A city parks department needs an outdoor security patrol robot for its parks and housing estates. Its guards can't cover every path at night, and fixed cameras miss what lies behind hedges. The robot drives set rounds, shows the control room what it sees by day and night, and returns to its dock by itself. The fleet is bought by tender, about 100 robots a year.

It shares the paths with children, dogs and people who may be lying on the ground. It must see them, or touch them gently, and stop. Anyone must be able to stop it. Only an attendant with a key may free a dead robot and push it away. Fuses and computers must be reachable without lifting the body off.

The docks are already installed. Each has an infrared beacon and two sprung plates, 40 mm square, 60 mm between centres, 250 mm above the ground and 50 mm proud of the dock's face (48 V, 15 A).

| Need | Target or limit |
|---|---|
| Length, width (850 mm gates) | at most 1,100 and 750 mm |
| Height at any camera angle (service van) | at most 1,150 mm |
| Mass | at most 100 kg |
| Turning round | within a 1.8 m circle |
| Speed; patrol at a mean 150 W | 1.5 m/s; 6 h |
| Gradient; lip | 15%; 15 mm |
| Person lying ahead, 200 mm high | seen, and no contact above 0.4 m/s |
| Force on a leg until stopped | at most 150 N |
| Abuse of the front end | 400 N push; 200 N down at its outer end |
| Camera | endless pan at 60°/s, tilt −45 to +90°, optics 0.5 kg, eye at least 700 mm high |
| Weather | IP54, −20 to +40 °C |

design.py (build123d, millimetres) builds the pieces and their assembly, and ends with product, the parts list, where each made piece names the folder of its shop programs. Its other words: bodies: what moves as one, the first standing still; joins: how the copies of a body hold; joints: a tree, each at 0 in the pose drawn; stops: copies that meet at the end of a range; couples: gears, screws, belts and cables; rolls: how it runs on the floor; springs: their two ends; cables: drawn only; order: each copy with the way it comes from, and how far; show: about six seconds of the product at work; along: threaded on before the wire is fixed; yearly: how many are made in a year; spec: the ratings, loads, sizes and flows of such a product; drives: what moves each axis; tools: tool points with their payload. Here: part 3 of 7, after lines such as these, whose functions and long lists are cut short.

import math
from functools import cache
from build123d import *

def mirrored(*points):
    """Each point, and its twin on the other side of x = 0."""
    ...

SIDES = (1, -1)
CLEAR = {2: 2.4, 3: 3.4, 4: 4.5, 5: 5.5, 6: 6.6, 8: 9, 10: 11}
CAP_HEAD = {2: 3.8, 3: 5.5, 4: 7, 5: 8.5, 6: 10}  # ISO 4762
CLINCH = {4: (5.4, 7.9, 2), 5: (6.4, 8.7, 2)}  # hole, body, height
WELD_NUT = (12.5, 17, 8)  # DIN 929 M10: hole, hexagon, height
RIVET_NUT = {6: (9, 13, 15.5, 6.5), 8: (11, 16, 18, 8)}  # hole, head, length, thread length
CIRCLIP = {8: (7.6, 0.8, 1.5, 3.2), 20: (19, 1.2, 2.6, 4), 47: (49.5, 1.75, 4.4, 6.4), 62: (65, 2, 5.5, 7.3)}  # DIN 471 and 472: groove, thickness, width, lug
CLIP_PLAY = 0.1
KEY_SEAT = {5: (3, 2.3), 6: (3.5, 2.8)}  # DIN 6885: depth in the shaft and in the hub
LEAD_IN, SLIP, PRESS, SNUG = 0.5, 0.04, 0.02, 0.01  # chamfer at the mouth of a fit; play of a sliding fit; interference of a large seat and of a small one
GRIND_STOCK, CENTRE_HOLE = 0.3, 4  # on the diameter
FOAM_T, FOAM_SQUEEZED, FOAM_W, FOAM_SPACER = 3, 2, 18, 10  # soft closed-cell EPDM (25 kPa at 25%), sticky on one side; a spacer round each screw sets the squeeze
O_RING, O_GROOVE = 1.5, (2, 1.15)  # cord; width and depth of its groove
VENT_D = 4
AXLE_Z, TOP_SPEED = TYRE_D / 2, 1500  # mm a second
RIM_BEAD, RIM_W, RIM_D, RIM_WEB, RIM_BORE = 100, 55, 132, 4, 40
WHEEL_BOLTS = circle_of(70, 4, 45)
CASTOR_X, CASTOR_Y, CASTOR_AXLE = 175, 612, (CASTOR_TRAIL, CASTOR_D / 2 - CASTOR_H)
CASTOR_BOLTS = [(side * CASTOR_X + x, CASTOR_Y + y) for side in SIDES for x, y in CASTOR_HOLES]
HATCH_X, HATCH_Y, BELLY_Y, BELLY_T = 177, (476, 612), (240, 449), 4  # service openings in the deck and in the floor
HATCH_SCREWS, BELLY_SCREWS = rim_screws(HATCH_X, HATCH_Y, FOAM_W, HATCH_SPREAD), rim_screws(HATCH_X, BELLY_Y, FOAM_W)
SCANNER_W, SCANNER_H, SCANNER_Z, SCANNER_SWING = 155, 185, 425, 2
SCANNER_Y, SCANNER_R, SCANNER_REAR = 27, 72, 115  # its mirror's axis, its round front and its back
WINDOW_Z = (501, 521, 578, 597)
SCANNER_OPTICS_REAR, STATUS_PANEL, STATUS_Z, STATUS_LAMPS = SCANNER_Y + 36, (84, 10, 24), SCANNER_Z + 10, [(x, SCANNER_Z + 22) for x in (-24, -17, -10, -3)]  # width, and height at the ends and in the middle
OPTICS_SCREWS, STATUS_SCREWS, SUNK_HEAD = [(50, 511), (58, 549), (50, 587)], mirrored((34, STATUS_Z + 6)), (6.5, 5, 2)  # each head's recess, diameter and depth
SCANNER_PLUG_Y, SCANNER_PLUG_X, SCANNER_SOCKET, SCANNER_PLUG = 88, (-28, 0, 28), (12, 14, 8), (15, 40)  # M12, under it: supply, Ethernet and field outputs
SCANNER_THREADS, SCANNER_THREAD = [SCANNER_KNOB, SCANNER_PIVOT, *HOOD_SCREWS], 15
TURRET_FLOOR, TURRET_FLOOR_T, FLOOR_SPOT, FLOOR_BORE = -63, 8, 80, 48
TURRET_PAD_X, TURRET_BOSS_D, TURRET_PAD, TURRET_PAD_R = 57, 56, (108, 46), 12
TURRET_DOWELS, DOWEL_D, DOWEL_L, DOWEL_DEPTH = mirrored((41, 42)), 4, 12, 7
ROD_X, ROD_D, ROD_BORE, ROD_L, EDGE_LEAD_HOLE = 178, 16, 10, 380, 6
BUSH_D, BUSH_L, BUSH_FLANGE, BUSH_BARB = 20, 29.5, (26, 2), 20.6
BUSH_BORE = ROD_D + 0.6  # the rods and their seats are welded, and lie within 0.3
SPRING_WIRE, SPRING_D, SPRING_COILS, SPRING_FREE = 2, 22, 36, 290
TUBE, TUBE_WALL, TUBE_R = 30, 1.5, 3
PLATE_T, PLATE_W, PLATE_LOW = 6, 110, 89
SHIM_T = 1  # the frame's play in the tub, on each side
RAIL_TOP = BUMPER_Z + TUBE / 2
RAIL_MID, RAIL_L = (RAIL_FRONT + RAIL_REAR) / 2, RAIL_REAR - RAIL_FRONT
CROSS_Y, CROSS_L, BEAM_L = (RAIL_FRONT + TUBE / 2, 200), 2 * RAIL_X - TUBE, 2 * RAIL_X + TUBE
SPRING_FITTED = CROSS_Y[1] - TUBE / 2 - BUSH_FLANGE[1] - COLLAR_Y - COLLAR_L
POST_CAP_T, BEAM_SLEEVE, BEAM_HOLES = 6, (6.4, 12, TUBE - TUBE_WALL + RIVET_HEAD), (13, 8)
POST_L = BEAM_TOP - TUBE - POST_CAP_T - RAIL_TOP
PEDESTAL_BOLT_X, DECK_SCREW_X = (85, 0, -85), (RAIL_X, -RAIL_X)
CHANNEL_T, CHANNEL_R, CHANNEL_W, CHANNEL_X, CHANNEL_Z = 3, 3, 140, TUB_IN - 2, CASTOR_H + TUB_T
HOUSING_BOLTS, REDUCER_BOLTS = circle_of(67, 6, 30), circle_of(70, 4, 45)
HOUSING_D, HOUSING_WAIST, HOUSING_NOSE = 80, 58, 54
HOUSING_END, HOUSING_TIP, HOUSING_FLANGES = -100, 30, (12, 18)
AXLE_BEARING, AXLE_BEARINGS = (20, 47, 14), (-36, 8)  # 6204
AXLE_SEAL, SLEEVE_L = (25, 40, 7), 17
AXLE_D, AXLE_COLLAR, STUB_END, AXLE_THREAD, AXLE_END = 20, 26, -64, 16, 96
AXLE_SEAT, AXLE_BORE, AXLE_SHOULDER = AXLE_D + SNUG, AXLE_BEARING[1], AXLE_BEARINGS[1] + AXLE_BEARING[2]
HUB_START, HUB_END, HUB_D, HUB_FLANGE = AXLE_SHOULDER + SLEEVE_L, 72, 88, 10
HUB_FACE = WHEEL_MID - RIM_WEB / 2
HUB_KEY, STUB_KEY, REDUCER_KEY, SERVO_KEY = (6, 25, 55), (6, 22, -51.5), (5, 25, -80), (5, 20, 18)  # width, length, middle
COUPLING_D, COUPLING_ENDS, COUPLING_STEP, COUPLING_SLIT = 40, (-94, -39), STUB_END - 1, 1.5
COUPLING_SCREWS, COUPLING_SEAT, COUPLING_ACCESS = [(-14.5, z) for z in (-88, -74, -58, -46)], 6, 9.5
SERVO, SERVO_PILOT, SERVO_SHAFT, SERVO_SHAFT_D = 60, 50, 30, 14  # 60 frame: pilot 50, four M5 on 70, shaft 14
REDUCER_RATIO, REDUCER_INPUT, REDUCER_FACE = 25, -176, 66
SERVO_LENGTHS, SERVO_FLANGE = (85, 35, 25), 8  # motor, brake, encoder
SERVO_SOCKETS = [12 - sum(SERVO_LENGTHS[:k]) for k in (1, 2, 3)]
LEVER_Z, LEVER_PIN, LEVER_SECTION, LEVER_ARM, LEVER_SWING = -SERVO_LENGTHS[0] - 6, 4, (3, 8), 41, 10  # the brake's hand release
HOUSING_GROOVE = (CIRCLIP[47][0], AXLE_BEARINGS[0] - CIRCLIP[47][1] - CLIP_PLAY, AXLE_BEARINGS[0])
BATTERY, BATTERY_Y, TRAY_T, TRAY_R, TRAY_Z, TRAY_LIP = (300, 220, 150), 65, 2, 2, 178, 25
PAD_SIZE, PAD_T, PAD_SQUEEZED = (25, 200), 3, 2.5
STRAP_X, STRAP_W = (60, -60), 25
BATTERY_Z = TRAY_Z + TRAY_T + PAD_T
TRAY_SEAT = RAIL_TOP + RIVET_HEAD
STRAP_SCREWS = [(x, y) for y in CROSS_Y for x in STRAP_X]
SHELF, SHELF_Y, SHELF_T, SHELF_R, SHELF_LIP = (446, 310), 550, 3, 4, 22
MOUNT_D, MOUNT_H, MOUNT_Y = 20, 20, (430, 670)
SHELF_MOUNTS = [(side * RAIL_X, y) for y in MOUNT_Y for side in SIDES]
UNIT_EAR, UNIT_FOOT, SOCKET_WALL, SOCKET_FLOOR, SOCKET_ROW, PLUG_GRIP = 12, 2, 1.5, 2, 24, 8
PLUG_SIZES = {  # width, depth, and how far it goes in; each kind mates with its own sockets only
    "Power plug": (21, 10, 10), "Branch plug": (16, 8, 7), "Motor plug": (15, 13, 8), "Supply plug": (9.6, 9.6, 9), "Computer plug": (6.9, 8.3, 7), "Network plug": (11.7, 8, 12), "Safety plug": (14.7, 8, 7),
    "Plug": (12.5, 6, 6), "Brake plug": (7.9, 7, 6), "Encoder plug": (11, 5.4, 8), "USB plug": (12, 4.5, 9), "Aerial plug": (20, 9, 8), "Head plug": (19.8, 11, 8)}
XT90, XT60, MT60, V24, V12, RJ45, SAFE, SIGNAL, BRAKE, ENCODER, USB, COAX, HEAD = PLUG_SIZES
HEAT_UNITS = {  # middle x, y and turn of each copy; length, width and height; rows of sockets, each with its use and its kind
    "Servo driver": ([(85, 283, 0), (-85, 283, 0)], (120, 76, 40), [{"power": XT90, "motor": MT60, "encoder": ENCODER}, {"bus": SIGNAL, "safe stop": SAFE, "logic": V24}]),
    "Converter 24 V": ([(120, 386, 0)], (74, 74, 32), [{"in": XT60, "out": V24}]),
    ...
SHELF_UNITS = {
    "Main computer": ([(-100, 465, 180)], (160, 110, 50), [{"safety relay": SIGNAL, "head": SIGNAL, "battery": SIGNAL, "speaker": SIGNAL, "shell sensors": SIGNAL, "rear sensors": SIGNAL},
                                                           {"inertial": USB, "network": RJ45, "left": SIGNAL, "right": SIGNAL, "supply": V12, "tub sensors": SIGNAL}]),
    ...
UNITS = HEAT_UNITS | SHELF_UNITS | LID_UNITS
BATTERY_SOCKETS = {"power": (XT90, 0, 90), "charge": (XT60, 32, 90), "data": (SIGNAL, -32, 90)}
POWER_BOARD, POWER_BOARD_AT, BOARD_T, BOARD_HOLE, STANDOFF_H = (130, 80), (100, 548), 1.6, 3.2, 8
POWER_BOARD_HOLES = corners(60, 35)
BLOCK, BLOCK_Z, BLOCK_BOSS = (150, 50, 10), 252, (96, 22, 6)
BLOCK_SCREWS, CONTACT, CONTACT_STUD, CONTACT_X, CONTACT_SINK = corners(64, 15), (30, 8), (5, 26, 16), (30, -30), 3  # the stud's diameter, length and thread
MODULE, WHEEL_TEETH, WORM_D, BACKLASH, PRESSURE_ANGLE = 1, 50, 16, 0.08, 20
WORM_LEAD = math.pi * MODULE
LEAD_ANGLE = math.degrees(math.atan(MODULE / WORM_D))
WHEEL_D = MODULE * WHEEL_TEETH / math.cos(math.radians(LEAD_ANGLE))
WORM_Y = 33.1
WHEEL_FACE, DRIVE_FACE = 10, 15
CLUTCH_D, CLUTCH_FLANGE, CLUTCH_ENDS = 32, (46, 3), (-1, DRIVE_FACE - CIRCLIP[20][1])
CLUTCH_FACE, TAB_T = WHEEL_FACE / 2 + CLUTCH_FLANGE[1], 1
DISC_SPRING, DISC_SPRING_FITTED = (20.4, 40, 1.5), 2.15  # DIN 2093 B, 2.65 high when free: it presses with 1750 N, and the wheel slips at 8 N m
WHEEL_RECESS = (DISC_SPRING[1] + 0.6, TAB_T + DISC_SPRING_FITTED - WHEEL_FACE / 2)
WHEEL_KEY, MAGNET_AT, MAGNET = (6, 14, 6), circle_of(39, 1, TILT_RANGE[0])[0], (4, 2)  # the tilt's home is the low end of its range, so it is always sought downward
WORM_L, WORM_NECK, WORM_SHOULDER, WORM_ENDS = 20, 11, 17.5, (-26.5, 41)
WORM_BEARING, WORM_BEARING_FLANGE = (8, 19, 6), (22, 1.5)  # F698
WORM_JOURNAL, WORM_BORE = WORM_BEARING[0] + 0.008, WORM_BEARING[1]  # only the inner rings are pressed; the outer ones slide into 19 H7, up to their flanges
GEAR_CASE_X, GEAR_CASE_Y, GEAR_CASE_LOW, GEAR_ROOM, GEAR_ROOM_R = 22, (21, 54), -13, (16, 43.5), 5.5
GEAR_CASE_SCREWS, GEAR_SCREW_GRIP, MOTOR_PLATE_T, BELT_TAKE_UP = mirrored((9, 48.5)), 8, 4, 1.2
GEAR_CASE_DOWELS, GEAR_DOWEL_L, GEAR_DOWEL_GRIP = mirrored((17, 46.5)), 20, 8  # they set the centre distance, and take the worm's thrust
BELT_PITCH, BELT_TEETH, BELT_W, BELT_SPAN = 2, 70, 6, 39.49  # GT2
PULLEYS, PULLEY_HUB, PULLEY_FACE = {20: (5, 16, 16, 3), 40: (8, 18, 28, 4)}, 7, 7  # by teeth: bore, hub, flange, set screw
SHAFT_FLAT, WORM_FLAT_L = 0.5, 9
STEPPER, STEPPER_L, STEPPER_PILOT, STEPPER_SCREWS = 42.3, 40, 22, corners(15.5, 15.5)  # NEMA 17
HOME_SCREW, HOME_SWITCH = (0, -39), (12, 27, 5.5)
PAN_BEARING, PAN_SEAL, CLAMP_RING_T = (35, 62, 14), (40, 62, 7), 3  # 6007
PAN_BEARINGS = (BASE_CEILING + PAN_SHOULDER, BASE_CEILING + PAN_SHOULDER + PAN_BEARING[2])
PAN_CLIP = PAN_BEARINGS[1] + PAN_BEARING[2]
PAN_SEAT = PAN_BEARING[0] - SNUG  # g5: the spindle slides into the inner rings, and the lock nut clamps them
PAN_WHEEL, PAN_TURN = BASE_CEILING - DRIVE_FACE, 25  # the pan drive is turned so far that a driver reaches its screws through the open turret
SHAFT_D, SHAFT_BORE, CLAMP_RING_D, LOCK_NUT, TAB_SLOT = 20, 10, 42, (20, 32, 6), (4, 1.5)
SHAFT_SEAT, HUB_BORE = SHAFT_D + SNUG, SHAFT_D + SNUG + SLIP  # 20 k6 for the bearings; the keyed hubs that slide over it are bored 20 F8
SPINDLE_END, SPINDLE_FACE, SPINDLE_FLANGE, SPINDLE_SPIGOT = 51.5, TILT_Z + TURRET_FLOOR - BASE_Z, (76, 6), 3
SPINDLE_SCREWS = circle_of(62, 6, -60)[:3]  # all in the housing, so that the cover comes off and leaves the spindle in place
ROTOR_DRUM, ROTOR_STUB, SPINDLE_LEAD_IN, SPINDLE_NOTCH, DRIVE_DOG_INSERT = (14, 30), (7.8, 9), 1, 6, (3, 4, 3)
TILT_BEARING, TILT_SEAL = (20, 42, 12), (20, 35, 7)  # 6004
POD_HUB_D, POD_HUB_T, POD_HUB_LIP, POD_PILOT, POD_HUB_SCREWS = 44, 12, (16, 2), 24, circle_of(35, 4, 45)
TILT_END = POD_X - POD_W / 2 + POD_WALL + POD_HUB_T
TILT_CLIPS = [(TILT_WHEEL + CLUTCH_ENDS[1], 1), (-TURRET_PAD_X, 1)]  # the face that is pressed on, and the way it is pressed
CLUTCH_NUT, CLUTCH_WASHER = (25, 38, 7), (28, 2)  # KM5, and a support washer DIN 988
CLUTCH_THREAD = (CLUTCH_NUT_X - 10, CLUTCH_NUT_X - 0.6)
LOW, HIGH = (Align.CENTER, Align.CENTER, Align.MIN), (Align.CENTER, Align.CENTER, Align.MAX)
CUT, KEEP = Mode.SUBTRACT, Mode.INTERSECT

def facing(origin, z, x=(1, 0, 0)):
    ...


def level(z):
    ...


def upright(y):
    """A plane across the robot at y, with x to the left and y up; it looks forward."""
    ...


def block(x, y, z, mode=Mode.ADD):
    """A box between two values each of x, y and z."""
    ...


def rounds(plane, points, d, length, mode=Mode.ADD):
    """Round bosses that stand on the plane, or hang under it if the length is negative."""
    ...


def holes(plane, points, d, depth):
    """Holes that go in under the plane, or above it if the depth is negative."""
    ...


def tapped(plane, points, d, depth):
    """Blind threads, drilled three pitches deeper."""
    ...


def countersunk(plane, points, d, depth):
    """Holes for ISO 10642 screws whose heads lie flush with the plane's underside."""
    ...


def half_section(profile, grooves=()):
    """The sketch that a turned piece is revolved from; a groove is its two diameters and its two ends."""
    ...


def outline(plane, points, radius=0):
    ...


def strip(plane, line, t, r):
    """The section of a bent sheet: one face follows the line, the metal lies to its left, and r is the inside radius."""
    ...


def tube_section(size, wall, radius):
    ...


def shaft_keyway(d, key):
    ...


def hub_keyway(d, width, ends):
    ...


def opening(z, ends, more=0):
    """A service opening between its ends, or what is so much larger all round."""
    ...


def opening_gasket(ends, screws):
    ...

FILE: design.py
def scanner_plan(z, r):
    """Round in front, square behind."""
    with BuildSketch(level(z)) as plan:
        with Locations((0, SCANNER_Y)):
            Circle(r)
        with Locations((0, SCANNER_Y + 6)):
            RectangleRounded(SCANNER_W, SCANNER_REAR - SCANNER_Y - 6, 4, align=(Align.CENTER, Align.MIN))
    return plan.sketch


def sunk_heads(plane, points):
    """The socket heads of the scanner's own screws, flush in their recesses."""
    recess, head, depth = SUNK_HEAD
    with BuildPart() as room:
        with BuildSketch(plane):
            with Locations(*points):
                Circle(recess / 2)
                Circle(head / 2, mode=CUT)
                RegularPolygon(head / 4, 6, major_radius=False)
        extrude(amount=-depth)
    return room.part


def make_scanner_body():
    panel, half, (_, ends, middle) = upright(SCANNER_Y - SCANNER_R + 6), STATUS_PANEL[0] / 2, STATUS_PANEL
    with BuildPart() as body:
        extrude(scanner_plan(SCANNER_Z, SCANNER_R), amount=SCANNER_H)
        fillet(body.faces().sort_by(Axis.Z)[-1].edges(), 3)
        with BuildSketch(Plane.YZ):  # room for the optics
            with Locations((SCANNER_OPTICS_REAR, (WINDOW_Z[0] + WINDOW_Z[3]) / 2)):
                RectangleRounded(200, WINDOW_Z[3] - WINDOW_Z[0], 14, align=(Align.MAX, Align.CENTER))
        extrude(amount=SCANNER_W, both=True, mode=CUT)
        with BuildSketch(panel):
            with BuildLine():
                Polyline((-half, STATUS_Z + ends), (-half, STATUS_Z), (half, STATUS_Z), (half, STATUS_Z + ends))
                ThreePointArc((half, STATUS_Z + ends), (0, STATUS_Z + middle), (-half, STATUS_Z + ends))
            make_face()
        extrude(amount=10, dir=(0, -1, 0), mode=CUT)
        rounds(panel, STATUS_LAMPS, 4, 1)
        add(sunk_heads(panel, STATUS_SCREWS), mode=CUT)
        for s in SIDES:
            holes(Plane.YZ.offset(s * SCANNER_W / 2), SCANNER_THREADS, 5, s * SCANNER_THREAD)
        rounds(level(SCANNER_Z), [(x, SCANNER_PLUG_Y) for x in SCANNER_PLUG_X], SCANNER_SOCKET[0], -SCANNER_SOCKET[1])
    return body.part


def make_scanner_optics():
    """The conical window between its two black bands."""
    low, sill, head, top = WINDOW_Z
    with BuildPart() as optics:
        extrude(scanner_plan(low, SCANNER_R), amount=top - low)
        with BuildSketch(Plane.YZ):
            with Locations((SCANNER_OPTICS_REAR, (low + top) / 2)):
                RectangleRounded(200, top - low, 14, align=(Align.MAX, Align.CENTER))
        extrude(amount=SCANNER_W, both=True, mode=KEEP)
        with BuildSketch(Plane.YZ):
            with Locations((SCANNER_OPTICS_REAR - 10, (sill + head) / 2)):
                RectangleRounded(200, head - sill, 8, align=(Align.MAX, Align.CENTER))
        extrude(amount=SCANNER_W, both=True, mode=CUT)
        with Locations((0, SCANNER_Y, sill)):
            Cone(SCANNER_R - 7, SCANNER_R - 15, head - sill, align=LOW)
        block((-SCANNER_W, SCANNER_W), (SCANNER_OPTICS_REAR, SCANNER_REAR), (low, top), CUT)
        for s in SIDES:
            add(sunk_heads(facing((s * SCANNER_W / 2, 0, 0), (s, 0, 0), (0, s, 0)), [(s * y, z) for y, z in OPTICS_SCREWS]), mode=CUT)
    return optics.part


def make_scanner_display():
    with BuildPart() as display:
        block((2, 22), (SCANNER_Y - SCANNER_R + 5, SCANNER_Y - SCANNER_R + 6), (SCANNER_Z + 15, SCANNER_Z + 27))
    return display.part


def make_scanner_plug():
    """Hangs from the floor of its thread."""
    (thread_d, _, grip), (d, length) = SCANNER_SOCKET, SCANNER_PLUG
    with BuildPart() as plug:
        revolve(half_section([(0, 0), (thread_d, 0), (thread_d, grip), (d, grip, LEAD_IN), (d, grip - length + 10), (8, grip - length), (0, grip - length)]))
    return plug.part


# ---------------------------------------------------------------- frame
def frame_tube(length):
    """A length of the frame's tube along x, about its middle."""
    extrude(Plane.YZ * tube_section(TUBE, TUBE_WALL, TUBE_R), amount=length / 2, both=True)


def make_side_rail():
    with BuildPart() as rail:
        frame_tube(RAIL_L)
        holes(level(TUBE / 2), [(y - RAIL_MID, 0) for y in MOUNT_Y], RIVET_NUT[6][0], TUBE_WALL)
    return rail.part


def make_cross_tube():
    with BuildPart() as tube:
        frame_tube(CROSS_L)
        holes(level(TUBE / 2), [(x, 0) for x in STRAP_X], RIVET_NUT[6][0], TUBE_WALL)
        holes(upright(-TUBE / 2), mirrored((ROD_X, 0)), BUSH_D, TUBE)
    return tube.part


def make_post():
    with BuildPart() as post:
        frame_tube(POST_L)
        holes(level(TUBE / 2), [(0, 0)], VENT_D, TUBE_WALL)
    return post.part


def make_post_cap():
    """Welded on a post. The thread for its deck screw is cut after welding, in a jig that sits on the drive plates' bores."""
    with BuildPart() as cap:
        with BuildSketch():
            RectangleRounded(TUBE, TUBE, TUBE_R)
        extrude(amount=POST_CAP_T)
        holes(Plane.XY, [(0, 0)], 6, -POST_CAP_T)
    return cap.part


def make_deck_beam():
    """Bolted under the deck and the pedestal. Four deck screws hold both beams on the posts, so that the upper body comes off in one for a battery change."""
    ends = [(x, 0) for x in DECK_SCREW_X]
    with BuildPart() as beam:
        frame_tube(BEAM_L)
        holes(level(TUBE / 2), [(x, 0) for x in PEDESTAL_BOLT_X], RIVET_NUT[8][0], TUBE_WALL)
        holes(level(TUBE / 2), ends, BEAM_HOLES[0], TUBE_WALL)
        holes(level(TUBE / 2), ends, BEAM_HOLES[1], TUBE)
    return beam.part


def make_drive_plate():
    """About the axle; it hangs from the side rail along x."""
    top, low = RAIL_TOP - TUBE_R - AXLE_Z, AXLE_Z - PLATE_LOW
    with BuildPart() as plate:
        with BuildSketch():
            add(outline(Plane.XY, [(top, PLATE_W / 2), (-low, low), (-low, -low), (top, -PLATE_W / 2)], 10))
            with Locations((top / 2 + 6, 0)):
                RectangleRounded(32, PLATE_W / 2, 10, mode=CUT)
        extrude(amount=PLATE_T)
        holes(Plane.XY, [(0, 0)], HOUSING_NOSE, -PLATE_T)
        holes(Plane.XY, HOUSING_BOLTS, CLEAR[6], -PLATE_T)
    return plate.part


def make_drive_shim():
    """Fills the play between a drive plate and the tub's wall; a wider gap takes a second one, a narrower gap none. The joint is bedded in flange sealant."""
    with BuildPart() as shim:
        Cylinder(HOUSING_D / 2, SHIM_T, align=LOW)
        holes(Plane.XY, [(0, 0)], HOUSING_NOSE + 1, -SHIM_T)
        holes(Plane.XY, HOUSING_BOLTS, CLEAR[6] + 0.4, -SHIM_T)
    return shim.part


def make_castor_beam():
    front, rear, top = CASTOR_Y - CHANNEL_W / 2, CASTOR_Y + CHANNEL_W / 2, RAIL_TOP - TUBE
    with BuildPart() as beam:
        extrude(strip(Plane.YZ, [(front, top), (front, CHANNEL_Z), (rear, CHANNEL_Z), (rear, top)], CHANNEL_T, CHANNEL_R), amount=CHANNEL_X, both=True)
        holes(level(CHANNEL_Z), CASTOR_BOLTS, WELD_NUT[0], -CHANNEL_T)
        holes(level(CHANNEL_Z), mirrored((0, CASTOR_Y), (75, CASTOR_Y)), 56, -CHANNEL_T)
    return beam.part


def make_bumper_rod():
    with BuildPart() as rod:
        revolve(half_section([(ROD_BORE, 0), (ROD_D, 0), (ROD_D, ROD_L, LEAD_IN), (ROD_BORE, ROD_L)]))
    return rod.part


BUSH_PROFILE = [
    (BUSH_BORE, -BUSH_L, LEAD_IN), (BUSH_D - 0.1, -BUSH_L, LEAD_IN), (BUSH_D - 0.1, -TUBE_WALL - 3), (BUSH_BARB, -TUBE_WALL - 1), (BUSH_BARB, 0),
    (BUSH_FLANGE[0], 0), (BUSH_FLANGE[0], BUSH_FLANGE[1]), (BUSH_BORE, BUSH_FLANGE[1], LEAD_IN)]
BUSH_NECK = (BUSH_BARB, BUSH_D - 0.1, -TUBE_WALL - 0.3, 0)


def make_rod_bush():
    """Goes through both walls of a cross tube, and snaps in behind the first."""
    with BuildPart() as bush:
        revolve(half_section(BUSH_PROFILE, [BUSH_NECK]))
    return bush.part


def make_bumper_spring():
    with BuildPart() as spring:
        with BuildSketch():
            Circle(SPRING_D / 2)
            Circle(SPRING_D / 2 - SPRING_WIRE, mode=CUT)
        extrude(amount=SPRING_FITTED)
    return spring.part


# ---------------------------------------------------------------- wheel drive
HOUSING_PROFILE = [
    (SERVO_PILOT, HOUSING_END, LEAD_IN), (HOUSING_D, HOUSING_END, 1), (HOUSING_D, HOUSING_END + HOUSING_FLANGES[1]), (HOUSING_WAIST, HOUSING_END + HOUSING_FLANGES[1]),
    (HOUSING_WAIST, -HOUSING_FLANGES[0]), (HOUSING_D, -HOUSING_FLANGES[0]), (HOUSING_D, 0, 1), (HOUSING_NOSE - SLIP, 0), (HOUSING_NOSE - SLIP, HOUSING_TIP, 1),
    (AXLE_SEAL[1], HOUSING_TIP, LEAD_IN), (AXLE_SEAL[1], AXLE_SHOULDER), (AXLE_BORE, AXLE_SHOULDER), (AXLE_BORE, HOUSING_GROOVE[1] - 4),
    (AXLE_BEARING[1] + 1, HOUSING_GROOVE[1] - 6), (AXLE_BEARING[1] + 1, HOUSING_END + 5), (SERVO_PILOT, HOUSING_END + 5)]

def make_axle_housing():
    with BuildPart() as housing:
        revolve(half_section(HOUSING_PROFILE, [(AXLE_BORE, *HOUSING_GROOVE)]))
        holes(Plane.XY, HOUSING_BOLTS, 6, HOUSING_FLANGES[0])
        holes(level(HOUSING_END), REDUCER_BOLTS, 5, -HOUSING_FLANGES[1])
        holes(upright(HOUSING_D / 2), COUPLING_SCREWS, COUPLING_ACCESS, -HOUSING_D / 2)
    return housing.part


AXLE_PROFILE = [
    (0, STUB_END), (AXLE_D - SLIP, STUB_END, LEAD_IN), (AXLE_D - SLIP, AXLE_BEARINGS[0] - 1), (AXLE_SEAT, AXLE_BEARINGS[0] - 1), (AXLE_SEAT, AXLE_BEARINGS[0] + AXLE_BEARING[2]),
    (AXLE_COLLAR, AXLE_BEARINGS[0] + AXLE_BEARING[2]), (AXLE_COLLAR, AXLE_BEARINGS[1]), (AXLE_SEAT, AXLE_BEARINGS[1]), (AXLE_SEAT, HUB_START - 1), (AXLE_D - SLIP, HUB_START - 1),
    (AXLE_D - SLIP, HUB_END - 1, LEAD_IN), (AXLE_THREAD, HUB_END - 1), (AXLE_THREAD, AXLE_END, 1), (CENTRE_HOLE, AXLE_END), (0, AXLE_END - CENTRE_HOLE / 2 * math.sqrt(3))]
AXLE_RELIEF = (AXLE_THREAD, AXLE_THREAD - 2.3, HUB_END - 1, HUB_END + 2)


def make_axle():
    with BuildPart() as axle:
        revolve(half_section(AXLE_PROFILE, [AXLE_RELIEF]))
        extrude(shaft_keyway(AXLE_D, HUB_KEY), amount=AXLE_D, mode=CUT)
        extrude(shaft_keyway(AXLE_D, STUB_KEY), amount=AXLE_D / 2, mode=CUT)
    return axle.part


def make_coupling():
    """A slit sleeve that two screws clamp on each shaft. Friction carries the peak torque without play, and the keys are a reserve."""
    start, end = COUPLING_ENDS
    with BuildPart() as coupling:
        revolve(half_section([(SERVO_SHAFT_D, start, LEAD_IN), (COUPLING_D, start, 1), (COUPLING_D, end, 1), (AXLE_D, end, LEAD_IN), (AXLE_D, COUPLING_STEP), (SERVO_SHAFT_D, COUPLING_STEP)]))
        hub_keyway(SERVO_SHAFT_D, REDUCER_KEY[0], (start, COUPLING_STEP))
        hub_keyway(AXLE_D, STUB_KEY[0], (COUPLING_STEP, end))
        block((-COUPLING_D, 0), (-COUPLING_SLIT / 2, COUPLING_SLIT / 2), COUPLING_ENDS, CUT)
        holes(upright(0), COUPLING_SCREWS, 5, -COUPLING_D / 2)
        holes(upright(0), COUPLING_SCREWS, CLEAR[5], COUPLING_SEAT)
        holes(upright(COUPLING_SEAT), COUPLING_SCREWS, CAP_HEAD[5] + 0.5, COUPLING_D / 2)
    return coupling.part


HUB_PROFILE = [
    (AXLE_D, HUB_START, LEAD_IN), (RIM_BORE, HUB_START, 1), (RIM_BORE, HUB_FACE - HUB_FLANGE), (HUB_D, HUB_FACE - HUB_FLANGE, 1), (HUB_D, HUB_FACE, 1),
    (RIM_BORE - 0.2, HUB_FACE), (RIM_BORE - 0.2, HUB_END, 1), (AXLE_D, HUB_END, LEAD_IN)]


def make_wheel_hub():
    with BuildPart() as hub:
        revolve(half_section(HUB_PROFILE))
        hub_keyway(AXLE_D, HUB_KEY[0], (HUB_START, HUB_END))
        holes(level(HUB_FACE), WHEEL_BOLTS, 8, HUB_FLANGE)
    return hub.part


def servo_flange(plane, depth, hole):
    """A motor flange of the 60 frame."""
    with BuildSketch(plane) as flange:
        RectangleRounded(SERVO, SERVO, 4)
        with Locations(*REDUCER_BOLTS):
            Circle(hole / 2, mode=CUT)
    extrude(flange.sketch, amount=-depth)


REDUCER_MOUTH = facing((0, REDUCER_FACE, REDUCER_INPUT), (0, 1, 0))
REDUCER_CORE, REDUCER_HUB = 44, 26


def make_reducer_case():
    with BuildPart() as case:
        revolve(half_section([(0, HOUSING_END + 4), (SERVO_PILOT - SLIP, HOUSING_END + 4, LEAD_IN), (SERVO_PILOT - SLIP, HOUSING_END), (58, HOUSING_END), (58, REDUCER_INPUT - 29, 4), (0, REDUCER_INPUT - 29)]))
        servo_flange(level(HOUSING_END), SERVO_FLANGE, CLEAR[5])
        rounds(REDUCER_MOUTH, [(0, 0)], 40, -REDUCER_FACE)
        servo_flange(REDUCER_MOUTH, 12, 5)
        holes(REDUCER_MOUTH, [(0, 0)], SERVO_PILOT, 3.5)
        holes(REDUCER_MOUTH, [(0, 0)], REDUCER_HUB + 0.1, REDUCER_FACE)
        holes(REDUCER_MOUTH.offset(0.1 - SERVO_SHAFT), [(0, 0)], REDUCER_HUB + 6.1, 8.2)
        holes(level(HOUSING_END + 4), [(0, 0)], AXLE_D + 0.1, 14)
        holes(level(HOUSING_END - 10), [(0, 0)], REDUCER_CORE + 0.1, HOUSING_END - 10 - REDUCER_INPUT - REDUCER_HUB / 2)
    return case.part


def make_reducer_output():
    """The output shaft with its planet carrier."""
    shoulder, end = COUPLING_ENDS[0] - 1, REDUCER_INPUT + REDUCER_HUB / 2 + 0.2
    with BuildPart() as output:
        revolve(half_section([(0, STUB_END - 2), (SERVO_SHAFT_D - SLIP, STUB_END - 2, LEAD_IN), (SERVO_SHAFT_D - SLIP, shoulder), (AXLE_D, shoulder), (AXLE_D, HOUSING_END - 10.1), (REDUCER_CORE, HOUSING_END - 10.1), (REDUCER_CORE, end), (0, end)]))
        extrude(shaft_keyway(SERVO_SHAFT_D, REDUCER_KEY), amount=SERVO_SHAFT_D / 2, mode=CUT)
    return output.part


def make_reducer_input():
    """The bevel pinion's shaft, bored for the motor's shaft; its keyway lies on the outer side."""
    with BuildPart() as pinion:
        rounds(REDUCER_MOUTH.offset(-5), [(0, 0)], REDUCER_HUB, 5.1 - REDUCER_FACE)
        rounds(REDUCER_MOUTH.offset(-SERVO_SHAFT), [(0, 0)], REDUCER_HUB + 6, -8)  # its bearing
        holes(REDUCER_MOUTH, [(0, 0)], SERVO_SHAFT_D, SERVO_SHAFT + 2)
        block((-SERVO_KEY[0] / 2, SERVO_KEY[0] / 2), (REDUCER_FACE - SERVO_SHAFT - 2, REDUCER_FACE), (REDUCER_INPUT, REDUCER_INPUT + SERVO_SHAFT_D / 2 + KEY_SEAT[SERVO_KEY[0]][1]), CUT)
    return pinion.part


def add_socket(place, kind):
    """A keyed socket that stands on the place."""
    width, depth, reach = PLUG_SIZES[kind]
    with Locations(place):
        Box(width + 2 * SOCKET_WALL, depth + 2 * SOCKET_WALL, reach + SOCKET_FLOOR, align=LOW)
    extrude(place * Pos(0, 0, SOCKET_FLOOR) * plug_section(kind), amount=reach, mode=CUT)


def plug_section(kind, more=0):
    width, depth, _ = PLUG_SIZES[kind]
    with BuildSketch() as section:
        Rectangle(width + more, depth + more)
        chamfer(section.vertices().group_by(Axis.Y)[-1], depth / 4)  # the key
    return section.sketch


@cache
def make_plug(kind):
    width, depth, reach = PLUG_SIZES[kind]
    with BuildPart() as plug:
        extrude(plug_section(kind, 2 * PRESS), amount=-reach)
        Box(width + 2, depth + 2, PLUG_GRIP, align=LOW)
    return plug.part


SERVO_PLUGS = {"Servo stator": MT60, "Servo brake": BRAKE, "Servo encoder": ENCODER}


def servo_socket(k):
    return facing((SERVO / 2, 0, SERVO_SOCKETS[k]), (1, 0, 0), (0, 0, 1)).location


def servo_section(k, bore):
    """The motor, its brake or its encoder, with its socket. The corners are cut away for the screws."""
    with BuildSketch(level(-sum(SERVO_LENGTHS[:k]))) as section:
        Rectangle(SERVO, SERVO)
        chamfer(section.vertices(), 17)
        Circle(bore / 2, mode=CUT)
    extrude(section.sketch, amount=-SERVO_LENGTHS[k])
    add_socket(servo_socket(k), list(SERVO_PLUGS.values())[k])


def make_servo_stator():
    with BuildPart() as stator:
        servo_section(0, 8.1)
        servo_flange(Plane.XY, SERVO_FLANGE, CLEAR[5])
        rounds(Plane.XY, [(0, 0)], SERVO_PILOT - SLIP, 3)
        holes(level(3), [(0, 0)], SERVO_SHAFT_D + 0.1, 20)
        holes(level(-15), [(0, 0)], 31, SERVO_LENGTHS[0] - 30)
    return stator.part


def make_servo_rotor():
    core, end = 15.1 - SERVO_LENGTHS[0], 6 - sum(SERVO_LENGTHS)
    with BuildPart() as rotor:
        revolve(half_section([(0, SERVO_SHAFT), (SERVO_SHAFT_D, SERVO_SHAFT, LEAD_IN), (SERVO_SHAFT_D, -15.1), (30, -15.1), (30, core), (8, core), (8, end), (0, end)]))
        extrude(shaft_keyway(SERVO_SHAFT_D, SERVO_KEY), amount=SERVO_SHAFT_D / 2, mode=CUT)
    return rotor.part


LEVER_X = SERVO / 2 + 0.3 + LEVER_SECTION[0]


def make_servo_brake():
    with BuildPart() as brake:
        rounds(Plane.YZ.offset(-LEVER_X), [(0, LEVER_Z)], LEVER_PIN, 2 * LEVER_X)
        servo_section(1, 8.1)
        holes(Plane.XY, [(0, 0)], 8.1, sum(SERVO_LENGTHS))
    return brake.part


def make_brake_lever():
    """A yoke on the brake's two pins, about their axis. Pulled back, it draws the armature off the disc against the brake's springs."""
    (t, width), under = LEVER_SECTION, SERVO / 2 + 2
    with BuildPart() as lever:
        block((-LEVER_X, LEVER_X), (-width / 2, width / 2), (-width / 2, under + t))
        block((t - LEVER_X, LEVER_X - t), (-width, width), (-width, under), CUT)
        block((-width / 2, width / 2), (-t / 2, t / 2), (under, LEVER_ARM + width / 2))
        holes(Plane.YZ.offset(LEVER_X), [(0, 0)], LEVER_PIN + 0.1, 2 * LEVER_X)
        holes(upright(-t), [(0, LEVER_ARM)], 2, 2 * t)
    return lever.part


def make_brake_abutment():
    """Stands on the brake's rear edge, and takes the sheath of the release cable."""
    t = LEVER_SECTION[0]
    with BuildPart() as abutment:
        block((-6, 6), (-t, 0), (SERVO / 2, LEVER_ARM + 6))
        block((-6, 6), (-4 * t, 0), (SERVO / 2, SERVO / 2 + t))
        holes(upright(0), [(0, LEVER_ARM)], 5.2, -t)
    return abutment.part


def make_servo_encoder():
    with BuildPart() as encoder:
        servo_section(2, 8.1)
        rounds(level(-sum(SERVO_LENGTHS)), [(0, 0)], 20, 4)
    return encoder.part


# ---------------------------------------------------------------- battery and electrics
TRAY_ENDS = (CROSS_Y[0] - TUBE / 2 + 2, CROSS_Y[1] + TUBE / 2 - 2)
BATTERY_ENDS = (BATTERY_Y - BATTERY[1] / 2 - 1, BATTERY_Y + BATTERY[1] / 2 + 1)
BATTERY_TOP = BATTERY_Z + BATTERY[2]


def make_battery_tray():
    """Hangs between the cross tubes."""
    front, rear, half = BATTERY_ENDS[0] - TRAY_T, BATTERY_ENDS[1] + TRAY_T, BATTERY[0] / 2 - 1
    lip = half + TRAY_R + TRAY_T
    with BuildPart() as tray:
        extrude(strip(Plane.YZ, [(TRAY_ENDS[0], TRAY_SEAT), (front, TRAY_SEAT), (front, TRAY_Z), (rear, TRAY_Z), (rear, TRAY_SEAT), (TRAY_ENDS[1], TRAY_SEAT)], TRAY_T, TRAY_R), amount=half, both=True)
        extrude(strip(upright(BATTERY_Y), [(-lip, TRAY_Z + TRAY_LIP), (-lip, TRAY_Z), (lip, TRAY_Z), (lip, TRAY_Z + TRAY_LIP)], TRAY_T, TRAY_R), amount=PAD_SIZE[1] / 2, both=True)
        holes(level(TRAY_SEAT), STRAP_SCREWS, CLEAR[6], -TRAY_T)
    return tray.part


def make_battery_strap():
    (front, rear), foot, top = BATTERY_ENDS, TRAY_SEAT + TRAY_T, BATTERY_TOP + PAD_SQUEEZED
    with BuildPart() as strap:
        extrude(strip(Plane.YZ, [(TRAY_ENDS[0], foot), (front, foot), (front, top), (rear, top), (rear, foot), (TRAY_ENDS[1], foot)], TRAY_T, TRAY_R), amount=STRAP_W / 2, both=True)
        holes(level(foot), [(0, y) for y in CROSS_Y], CLEAR[6], -TRAY_T)
    return strap.part


def make_battery_pad():
    with BuildPart() as pad:
        Box(*PAD_SIZE, PAD_T, align=LOW)
    return pad.part


def make_battery():
    with BuildPart() as battery:
        with BuildSketch():
            RectangleRounded(*BATTERY[:2], 8)
        extrude(amount=BATTERY[2])
        with Locations(*[(s * BATTERY[0] / 2, 0, BATTERY[2] - 30) for s in SIDES]):  # hand holds
            Box(30, 90, 24, mode=CUT)
        for kind, x, y in BATTERY_SOCKETS.values():
            add_socket(Pos(x, y, BATTERY[2]), kind)
    return battery.part


def unit_ears(name):
    length, width, _ = UNITS[name][1]
    return [(s * (length + UNIT_EAR) / 2, s * max(width / 2 - 18, 0)) for s in SIDES]


def unit_sockets(name):
    """Each socket's kind and place, by its use. The rows begin at the unit's front edge, and each is spread over its length."""
    _, (length, width, _), rows = UNITS[name]
    return {use: (kind, length * ((k + 0.5) / len(row) - 0.5), SOCKET_ROW * (j + 0.5) - width / 2) for j, row in enumerate(rows) for k, (use, kind) in enumerate(row.items())}


def unit_screws(units):
    return [(x + dx, y + dy) for name, (places, _, _) in units.items() for x, y, _ in places for dx, dy in unit_ears(name)]


def make_unit(name):
    """A boxed electrical unit with two ears, its sockets on top, and cooling fins behind them if there is room."""
    _, (length, width, height), rows = UNITS[name]
    fins = width - SOCKET_ROW * len(rows) - 2
    with BuildPart() as unit:
        for size, top in ((length + 2 * UNIT_EAR, UNIT_FOOT), (length, height)):
            with BuildSketch():
                RectangleRounded(size, width, 3)
            extrude(amount=top)
        holes(Plane.XY, unit_ears(name), CLEAR[4], -UNIT_FOOT)
        if fins > 20:
            with Locations((0, width / 2, height)):
                with GridLocations(10, 0, length // 10 - 1, 1):
                    Box(6, 2 * fins, 16, mode=CUT)
        for kind, x, y in unit_sockets(name).values():
            add_socket(Pos(x, y, height), kind)
    return unit.part


def make_belly_plate():
    """Carries the drivers and converters on studs, gives their heat to the air, and comes off from below."""
    with BuildPart() as plate:
        extrude(opening(0, BELLY_Y, FOAM_W), amount=BELLY_T)
        holes(Plane.XY, BELLY_SCREWS, CLEAR[5], -BELLY_T)
        holes(Plane.XY, unit_screws(HEAT_UNITS), 4, -BELLY_T)
    return plate.part


def make_belly_gasket():
    with BuildPart() as gasket:
        opening_gasket(BELLY_Y, BELLY_SCREWS)
    return gasket.part


POWER_STANDOFFS = [(POWER_BOARD_AT[0] + x, POWER_BOARD_AT[1] + y) for x, y in POWER_BOARD_HOLES]


def make_electronics_tray():
    front, rear = SHELF_Y - SHELF[1] / 2, SHELF_Y + SHELF[1] / 2
    with BuildPart() as tray:
        extrude(strip(Plane.YZ, [(rear, SHELF_T - SHELF_LIP), (rear, SHELF_T), (front, SHELF_T), (front, SHELF_T - SHELF_LIP)], SHELF_T, SHELF_R), amount=SHELF[0] / 2, both=True)
        holes(Plane.XY, SHELF_MOUNTS, CLEAR[6], -SHELF_T)
        holes(Plane.XY, unit_screws(SHELF_UNITS), CLINCH[4][0], -SHELF_T)
        holes(Plane.XY, POWER_STANDOFFS, 3, -SHELF_T)
    return tray.part


def bare_board(size, screws):
    with BuildSketch() as edge:
        RectangleRounded(*size, 3)
    extrude(edge.sketch, amount=BOARD_T)
    holes(Plane.XY, screws, BOARD_HOLE, -BOARD_T)


def make_power_board():
    with BuildPart() as board:
        bare_board(POWER_BOARD, POWER_BOARD_HOLES)
    return board.part


CONTACTS, CONTACT_SEAL_ROOM = [(x, 0) for x in CONTACT_X], (CONTACT_STUD[0] + 2 * O_GROOVE[0], O_GROOVE[1])


def make_contact_block():
    """Insulates the two charging contacts; its boss reaches through the rear panel."""
    with BuildPart() as insulator:
        with BuildSketch():
            RectangleRounded(*BLOCK[:2], 5)
        extrude(amount=BLOCK[2])
        with BuildSketch():
            RectangleRounded(*BLOCK_BOSS[:2], 5)
        extrude(amount=-BLOCK_BOSS[2])
        holes(level(BLOCK[2]), CONTACTS, CONTACT[0] + 0.2, CONTACT_SINK)
        holes(level(BLOCK[2] - CONTACT_SINK), CONTACTS, *CONTACT_SEAL_ROOM)
        holes(level(BLOCK[2]), BLOCK_SCREWS + CONTACTS, CLEAR[5], BLOCK[2] + BLOCK_BOSS[2])
    return insulator.part


def make_block_gasket():
    with BuildPart() as gasket:
        with BuildSketch():
            RectangleRounded(*BLOCK[:2], 5)
            RectangleRounded(BLOCK_BOSS[0] + 1, BLOCK_BOSS[1] + 1, 5, mode=CUT)
        extrude(amount=FOAM_T)
        holes(Plane.XY, BLOCK_SCREWS, FOAM_SPACER, -FOAM_T)
    return gasket.part


CONTACT_PROFILE = [(0, -CONTACT_STUD[1]), (CONTACT_STUD[0], -CONTACT_STUD[1], LEAD_IN), (CONTACT_STUD[0], 0), (CONTACT[0], 0), (CONTACT[0], CONTACT[1], 1), (0, CONTACT[1])]


def make_charging_contact():
    """A button on a stud: one nut holds it in the block, and a second clamps the ring terminal against the first."""
    with BuildPart() as contact:
        revolve(half_section(CONTACT_PROFILE))
    return contact.part


# ---------------------------------------------------------------- worm drive of pan and tilt
WORM_TIP, WORM_ROOT, WHEEL_TIP = WORM_D + 2 * MODULE, WORM_D - 2.5 * MODULE, WHEEL_D + 2 * MODULE
WORM_GAP = WORM_LEAD / 2 - 2.5 * MODULE * math.tan(math.radians(PRESSURE_ANGLE))  # between two threads, at their root
WORM_SEAT = WORM_SHOULDER + WORM_BEARING[2]
WORM_PROFILE = [
    (0, WORM_ENDS[0]), (WORM_JOURNAL, WORM_ENDS[0], LEAD_IN), (WORM_JOURNAL, -WORM_SHOULDER), (WORM_NECK, -WORM_SHOULDER), (WORM_NECK, -WORM_L / 2), (WORM_TIP, -WORM_L / 2),
    (WORM_TIP, WORM_L / 2), (WORM_NECK, WORM_L / 2), (WORM_NECK, WORM_SHOULDER), (WORM_JOURNAL, WORM_SHOULDER), (WORM_JOURNAL, WORM_ENDS[1], LEAD_IN), (0, WORM_ENDS[1])]
WORM_GROOVES = [(WORM_JOURNAL, CIRCLIP[8][0], *sorted((s * (WORM_SEAT - CLIP_PLAY), s * (WORM_SEAT + CIRCLIP[8][1])))) for s in SIDES]


def make_worm():
    """One right-handed start."""
    turns = math.ceil(WORM_L / 2 / WORM_LEAD)
    mouth = WORM_GAP + (WORM_TIP + 1 - WORM_ROOT) * math.tan(math.radians(PRESSURE_ANGLE))
    with BuildLine() as helix:
        Helix(WORM_LEAD, WORM_LEAD, WORM_D / 2)
    with BuildPart() as turn:
        sweep(outline(Plane.XZ, [(WORM_ROOT / 2, -WORM_GAP / 2), (WORM_TIP / 2 + 0.5, -mouth / 2), (WORM_TIP / 2 + 0.5, mouth / 2), (WORM_ROOT / 2, WORM_GAP / 2)]), helix.line, is_frenet=True)
    with BuildPart() as worm:
        revolve(half_section(WORM_PROFILE, WORM_GROOVES))
        for k in range(-turns, turns):
            add(Pos(0, 0, k * WORM_LEAD) * turn.part, mode=CUT)
        block((WORM_BEARING[0] / 2 - SHAFT_FLAT, WORM_D), (-WORM_D, WORM_D), (WORM_ENDS[1] - WORM_FLAT_L, WORM_ENDS[1]), CUT)
    return worm.part


def wheel_teeth(z):
    """The involute teeth at the height z, where the helix has turned them a little."""
    pitch, slant = WHEEL_D / 2, math.radians(LEAD_ANGLE)
    pressure = math.atan(math.tan(math.radians(PRESSURE_ANGLE)) / math.cos(slant))
    involute = lambda a: math.tan(a) - a
    half = lambda r: (math.pi / WHEEL_TEETH - BACKLASH / pitch) / 2 + involute(pressure) - involute(math.acos(pitch * math.cos(pressure) / r))
    radii = (pitch - 1.25 * MODULE, pitch - 0.3 * MODULE, pitch + MODULE)
    flank = lambda k, side: [(r * math.cos(a), r * math.sin(a)) for r in radii for a in [2 * math.pi * (k % WHEEL_TEETH) / WHEEL_TEETH + z * math.tan(slant) / pitch + side * half(r)]]
    with BuildSketch(level(z)) as teeth:
        with BuildLine():
            for k in range(WHEEL_TEETH):
                ThreePointArc(*flank(k, -1))
                RadiusArc(flank(k, -1)[2], flank(k, 1)[2], -radii[2])
                ThreePointArc(*flank(k, 1)[::-1])
                Line(flank(k, 1)[0], flank(k + 1, -1)[0])
        make_face()
    return teeth.sketch


def make_worm_wheel():
    """A toothed ring on the clutch hub; the disc spring lies in its recess."""
    with BuildPart() as wheel:
        loft([wheel_teeth(s * WHEEL_FACE / 2) for s in SIDES], ruled=True)
        holes(level(WHEEL_FACE), [(0, 0)], CLUTCH_D, 2 * WHEEL_FACE)
        holes(level(WHEEL_RECESS[1]), [(0, 0)], WHEEL_RECESS[0], WHEEL_FACE)
        with Locations((0, 0, WHEEL_FACE / 2)):
            Cone(CLUTCH_D / 2, CLUTCH_D / 2 + LEAD_IN, LEAD_IN, align=HIGH, mode=CUT)
    return wheel.part


CLUTCH_PROFILE = [
    (HUB_BORE, CLUTCH_ENDS[0], LEAD_IN), (CLUTCH_D - SLIP, CLUTCH_ENDS[0], LEAD_IN), (CLUTCH_D - SLIP, WHEEL_FACE / 2), (CLUTCH_FLANGE[0], WHEEL_FACE / 2),
    (CLUTCH_FLANGE[0], CLUTCH_FACE), (CLUTCH_D, CLUTCH_FACE), (CLUTCH_D, CLUTCH_ENDS[1]), (HUB_BORE, CLUTCH_ENDS[1], LEAD_IN)]


def make_clutch_hub():
    """Keyed to the shaft. The wheel is pressed on its flange, and slips there before a hand on the head breaks its teeth."""
    with BuildPart() as hub:
        revolve(half_section(CLUTCH_PROFILE))
        hub_keyway(SHAFT_D, WHEEL_KEY[0], CLUTCH_ENDS)
        holes(level(CLUTCH_FACE), [MAGNET_AT], MAGNET[0] + 0.1, MAGNET[1])
    return hub.part


def make_disc_spring():
    """As fitted, with its inner edge on z = 0."""
    (bore, d, t), height = DISC_SPRING, DISC_SPRING_FITTED
    with BuildPart() as spring:
        revolve(half_section([(bore, 0), (bore + 1, 0), (d, height - t), (d, height), (d - 1, height), (bore, t)]))
    return spring.part


MOTOR_FACE = facing((GEAR_CASE_X - MOTOR_PLATE_T, WORM_Y, -BELT_SPAN), (1, 0, 0), (0, 0, -1))
MOTOR_PLATE_Y, MOTOR_PLATE_LOW = 12, -61


def carrier_side():
    (near, far), knee = GEAR_CASE_Y, GEAR_CASE_LOW - 3
    with BuildSketch(Plane.YZ.offset(GEAR_CASE_X)) as side:
        Polygon((near, DRIVE_FACE), (near, knee), (MOTOR_PLATE_Y, knee - 5), (MOTOR_PLATE_Y, MOTOR_PLATE_LOW), (far, MOTOR_PLATE_LOW), (far, DRIVE_FACE), align=None)
        fillet(side.vertices().sort_by_distance((near, knee))[0], GEAR_ROOM_R)
    return side.sketch


def make_worm_carrier():
    """Holds the worm's bearings, and the motor in slots that tighten the belt."""
    with BuildPart() as carrier:
        block((-GEAR_CASE_X, GEAR_CASE_X), GEAR_CASE_Y, (GEAR_CASE_LOW, DRIVE_FACE))
        extrude(carrier_side(), amount=MOTOR_PLATE_T, dir=(-1, 0, 0))
        with BuildSketch(level(GEAR_CASE_LOW)):
            RectangleRounded(2 * GEAR_ROOM[0], 2 * GEAR_ROOM[1], GEAR_ROOM_R)
        extrude(amount=DRIVE_FACE - GEAR_CASE_LOW, mode=CUT)
        holes(Plane.YZ.offset(GEAR_CASE_X), [(WORM_Y, 0)], WORM_BORE, 2 * GEAR_CASE_X)
        with BuildSketch(MOTOR_FACE):
            SlotCenterToCenter(BELT_TAKE_UP, STEPPER_PILOT + 0.4)
            with Locations(*STEPPER_SCREWS):
                SlotCenterToCenter(BELT_TAKE_UP, CLEAR[3])
        extrude(amount=MOTOR_PLATE_T, mode=CUT)
        tapped(level(DRIVE_FACE), GEAR_CASE_SCREWS, 4, 10)
        holes(level(DRIVE_FACE), GEAR_CASE_DOWELS, DOWEL_D + SNUG, GEAR_DOWEL_GRIP + 1)
    return carrier.part


def stepper_length(top, length):
    with BuildSketch(level(top)) as section:
        Rectangle(STEPPER, STEPPER)
        chamfer(section.vertices(), 4.5)
    extrude(section.sketch, amount=-length)


def make_stepper_caps():
    with BuildPart() as caps:
        stepper_length(0, 8)
        stepper_length(9 - STEPPER_L, 9)
        rounds(Plane.XY, [(0, 0)], STEPPER_PILOT, 2)
        holes(level(2), [(0, 0)], PULLEYS[20][0] + 0.2, 9)
        holes(Plane.XY, STEPPER_SCREWS, 3, 4.5)
    return caps.part


def make_stepper_stator():
    with BuildPart() as stator:
        stepper_length(-8, STEPPER_L - 17)
    return stator.part


def make_stepper_shaft():
    d = PULLEYS[20][0]
    with BuildPart() as shaft:
        revolve(half_section([(0, -6.8), (d, -6.8), (d, 24, 0.3), (0, 24)]))
        block((d / 2 - SHAFT_FLAT, d), (-d, d), (9, 24), CUT)
    return shaft.part


def pitch_radius(teeth):
    return teeth * BELT_PITCH / (2 * math.pi)


def make_pulley(teeth):
    """Its hub's end lies on z = 0."""
    bore, hub, flange, screw = PULLEYS[teeth]
    tip, face = pitch_radius(teeth) - 0.254, PULLEY_HUB + 1
    with BuildPart() as pulley:
        rounds(Plane.XY, [(0, 0)], hub, PULLEY_HUB)
        rounds(Plane.XY, [(0, 0, PULLEY_HUB), (0, 0, face + PULLEY_FACE)], flange, 1)
        with BuildSketch(level(face)):
            Circle(tip)
            with PolarLocations(tip, teeth):
                Rectangle(1.5, 1.2, mode=CUT)
        extrude(amount=PULLEY_FACE)
        holes(Plane.XY, [(0, 0)], bore, -3 * PULLEY_HUB)
        holes(Plane.YZ, [(0, PULLEY_HUB / 2)], screw, -hub)
    return pulley.part


def belt_point(s, h):
    """The point s along the pitch line from the far side of the small pulley, and h outside it."""
    small, large = map(pitch_radius, PULLEYS)
    side, s = (1, s) if s >= 0 else (-1, -s)
    wrap = math.acos((large - small) / BELT_SPAN)
    run = BELT_SPAN * math.sin(wrap)
    if s < small * wrap:
        return -(small + h) * math.cos(s / small), side * (small + h) * math.sin(s / small)
    s -= small * wrap
    if s < run:
        return s * math.sin(wrap) - (small + h) * math.cos(wrap), side * (s * math.cos(wrap) + (small + h) * math.sin(wrap))
    turn = wrap + (s - run) / large
    return BELT_SPAN - (large + h) * math.cos(turn), side * (large + h) * math.sin(turn)


def make_belt():
    tooth = [(-0.58, -0.254), (-0.3, -0.95), (0.3, -0.95), (0.58, -0.254)]
    with BuildPart() as belt:
        with BuildSketch():
            for x, teeth in zip((0, BELT_SPAN), PULLEYS):
                with Locations((x, 0)):
                    Circle(pitch_radius(teeth) + 0.376)
            make_hull()
            add(outline(Plane.XY, [belt_point(k * BELT_PITCH + s, h) for k in range(-BELT_TEETH // 2, BELT_TEETH // 2) for s, h in tooth]), mode=CUT)
        extrude(amount=BELT_W / 2, both=True)
    return belt.part


def make_home_switch():
    """A Hall switch that hangs from its screw; its tongue reaches over the hub's magnet."""
    width, length, height = HOME_SWITCH
    with BuildPart() as switch:
        block((-width / 2, width / 2), (-5, length - 5), (-height, 0))
        block((-width / 2, width / 2), (length - 11, length - 5), (-2, 0), CUT)
        holes(Plane.XY, [(0, 0)], CLEAR[3], height)
    return switch.part


# ---------------------------------------------------------------- pan spindle and tilt shaft
SPINDLE_NUT = PAN_WHEEL - WHEEL_FACE / 2
SPINDLE_RELIEF = (SHAFT_D, SHAFT_D - 1.6, SPINDLE_NUT + 2, SPINDLE_NUT + 4)
SPINDLE_PROFILE = [
    (SHAFT_BORE, SPINDLE_END, SPINDLE_LEAD_IN), (SHAFT_D, SPINDLE_END, LEAD_IN), (SHAFT_D, SPINDLE_RELIEF[3]), (SHAFT_SEAT, SPINDLE_RELIEF[3]), (SHAFT_SEAT, PAN_BEARINGS[0] + 0.5),
    (PAN_SEAT, PAN_BEARINGS[0] + 0.5, LEAD_IN), (PAN_SEAT, PAN_CLIP), (PAN_SEAL[0], PAN_CLIP, 1), (PAN_SEAL[0], SPINDLE_FACE - SPINDLE_FLANGE[1]),
    (SPINDLE_FLANGE[0], SPINDLE_FACE - SPINDLE_FLANGE[1], LEAD_IN), (SPINDLE_FLANGE[0], SPINDLE_FACE, LEAD_IN), (FLOOR_BORE - 2 * SLIP, SPINDLE_FACE),
    (FLOOR_BORE - 2 * SLIP, SPINDLE_FACE + SPINDLE_SPIGOT, LEAD_IN), (SHAFT_BORE, SPINDLE_FACE + SPINDLE_SPIGOT, 1)]
SPINDLE_KEY, NOTCH_END = (*WHEEL_KEY[:2], PAN_WHEEL + WHEEL_KEY[2]), SPINDLE_END + SPINDLE_NOTCH - TAB_SLOT[0] / 2
SPINDLE_HOLES, TAB_SLOT_END = [tuple(Vector(p).rotate(Axis.Z, 90 - PAN_TURN))[:2] for p in SPINDLE_SCREWS], SPINDLE_NUT + TAB_T + 0.5

def make_pan_spindle():
    with BuildPart() as spindle:
        revolve(half_section(SPINDLE_PROFILE, [SPINDLE_RELIEF]))
        extrude(shaft_keyway(SHAFT_D, SPINDLE_KEY), amount=SHAFT_D, mode=CUT)
        with BuildSketch(Plane.YZ.offset(SHAFT_D / 2 - TAB_SLOT[1])):  # for the tab washer
            SlotCenterPoint((0, SPINDLE_END), (0, TAB_SLOT_END), TAB_SLOT[0])
        extrude(amount=SHAFT_D, mode=CUT)
        with BuildSketch(Plane.YZ):  # the slot begins as a notch through the wall, for the drive dog
            SlotCenterPoint((0, SPINDLE_END), (0, NOTCH_END), TAB_SLOT[0])
        extrude(amount=SHAFT_D, mode=CUT)
        countersunk(level(SPINDLE_FACE - SPINDLE_FLANGE[1]), SPINDLE_HOLES, 5, SPINDLE_FLANGE[1])
    return spindle.part


def make_clamp_ring():
    """Carries the lock nut's push from the clutch hub to the bearings; the key passes through its notch."""
    with BuildPart() as ring:
        Cylinder(CLAMP_RING_D / 2, CLAMP_RING_T, align=LOW)
        holes(Plane.XY, [(0, 0)], SHAFT_D + 0.4, -CLAMP_RING_T)
        block((0, SHAFT_D / 2 + 3.2), (-WHEEL_KEY[0] / 2 - 0.4, WHEEL_KEY[0] / 2 + 0.4), (0, CLAMP_RING_T), CUT)
    return ring.part


TILT_STEP, DOG_X = TURRET_PAD_X + TILT_BEARING[2], TILT_END - POD_HUB_T / 2  # the seals and the pod hubs lie beyond the step
TILT_PROFILE = [
    (SHAFT_BORE, -TILT_END, 1), (SHAFT_D - SLIP, -TILT_END, 1), (SHAFT_D - SLIP, -TILT_STEP), (SHAFT_SEAT, -TILT_STEP),
    (SHAFT_SEAT, CLUTCH_THREAD[0]), (CLUTCH_NUT[0], CLUTCH_THREAD[0], 1), (CLUTCH_NUT[0], CLUTCH_THREAD[1], 1), (SHAFT_SEAT, CLUTCH_THREAD[1]),
    (SHAFT_SEAT, TILT_STEP), (SHAFT_D - SLIP, TILT_STEP), (SHAFT_D - SLIP, TILT_END, 1), (SHAFT_BORE, TILT_END, 1)]
TILT_GROOVES = [(SHAFT_SEAT, CIRCLIP[20][0], *sorted((x - s * CLIP_PLAY, x + s * CIRCLIP[20][1]))) for x, s in TILT_CLIPS]
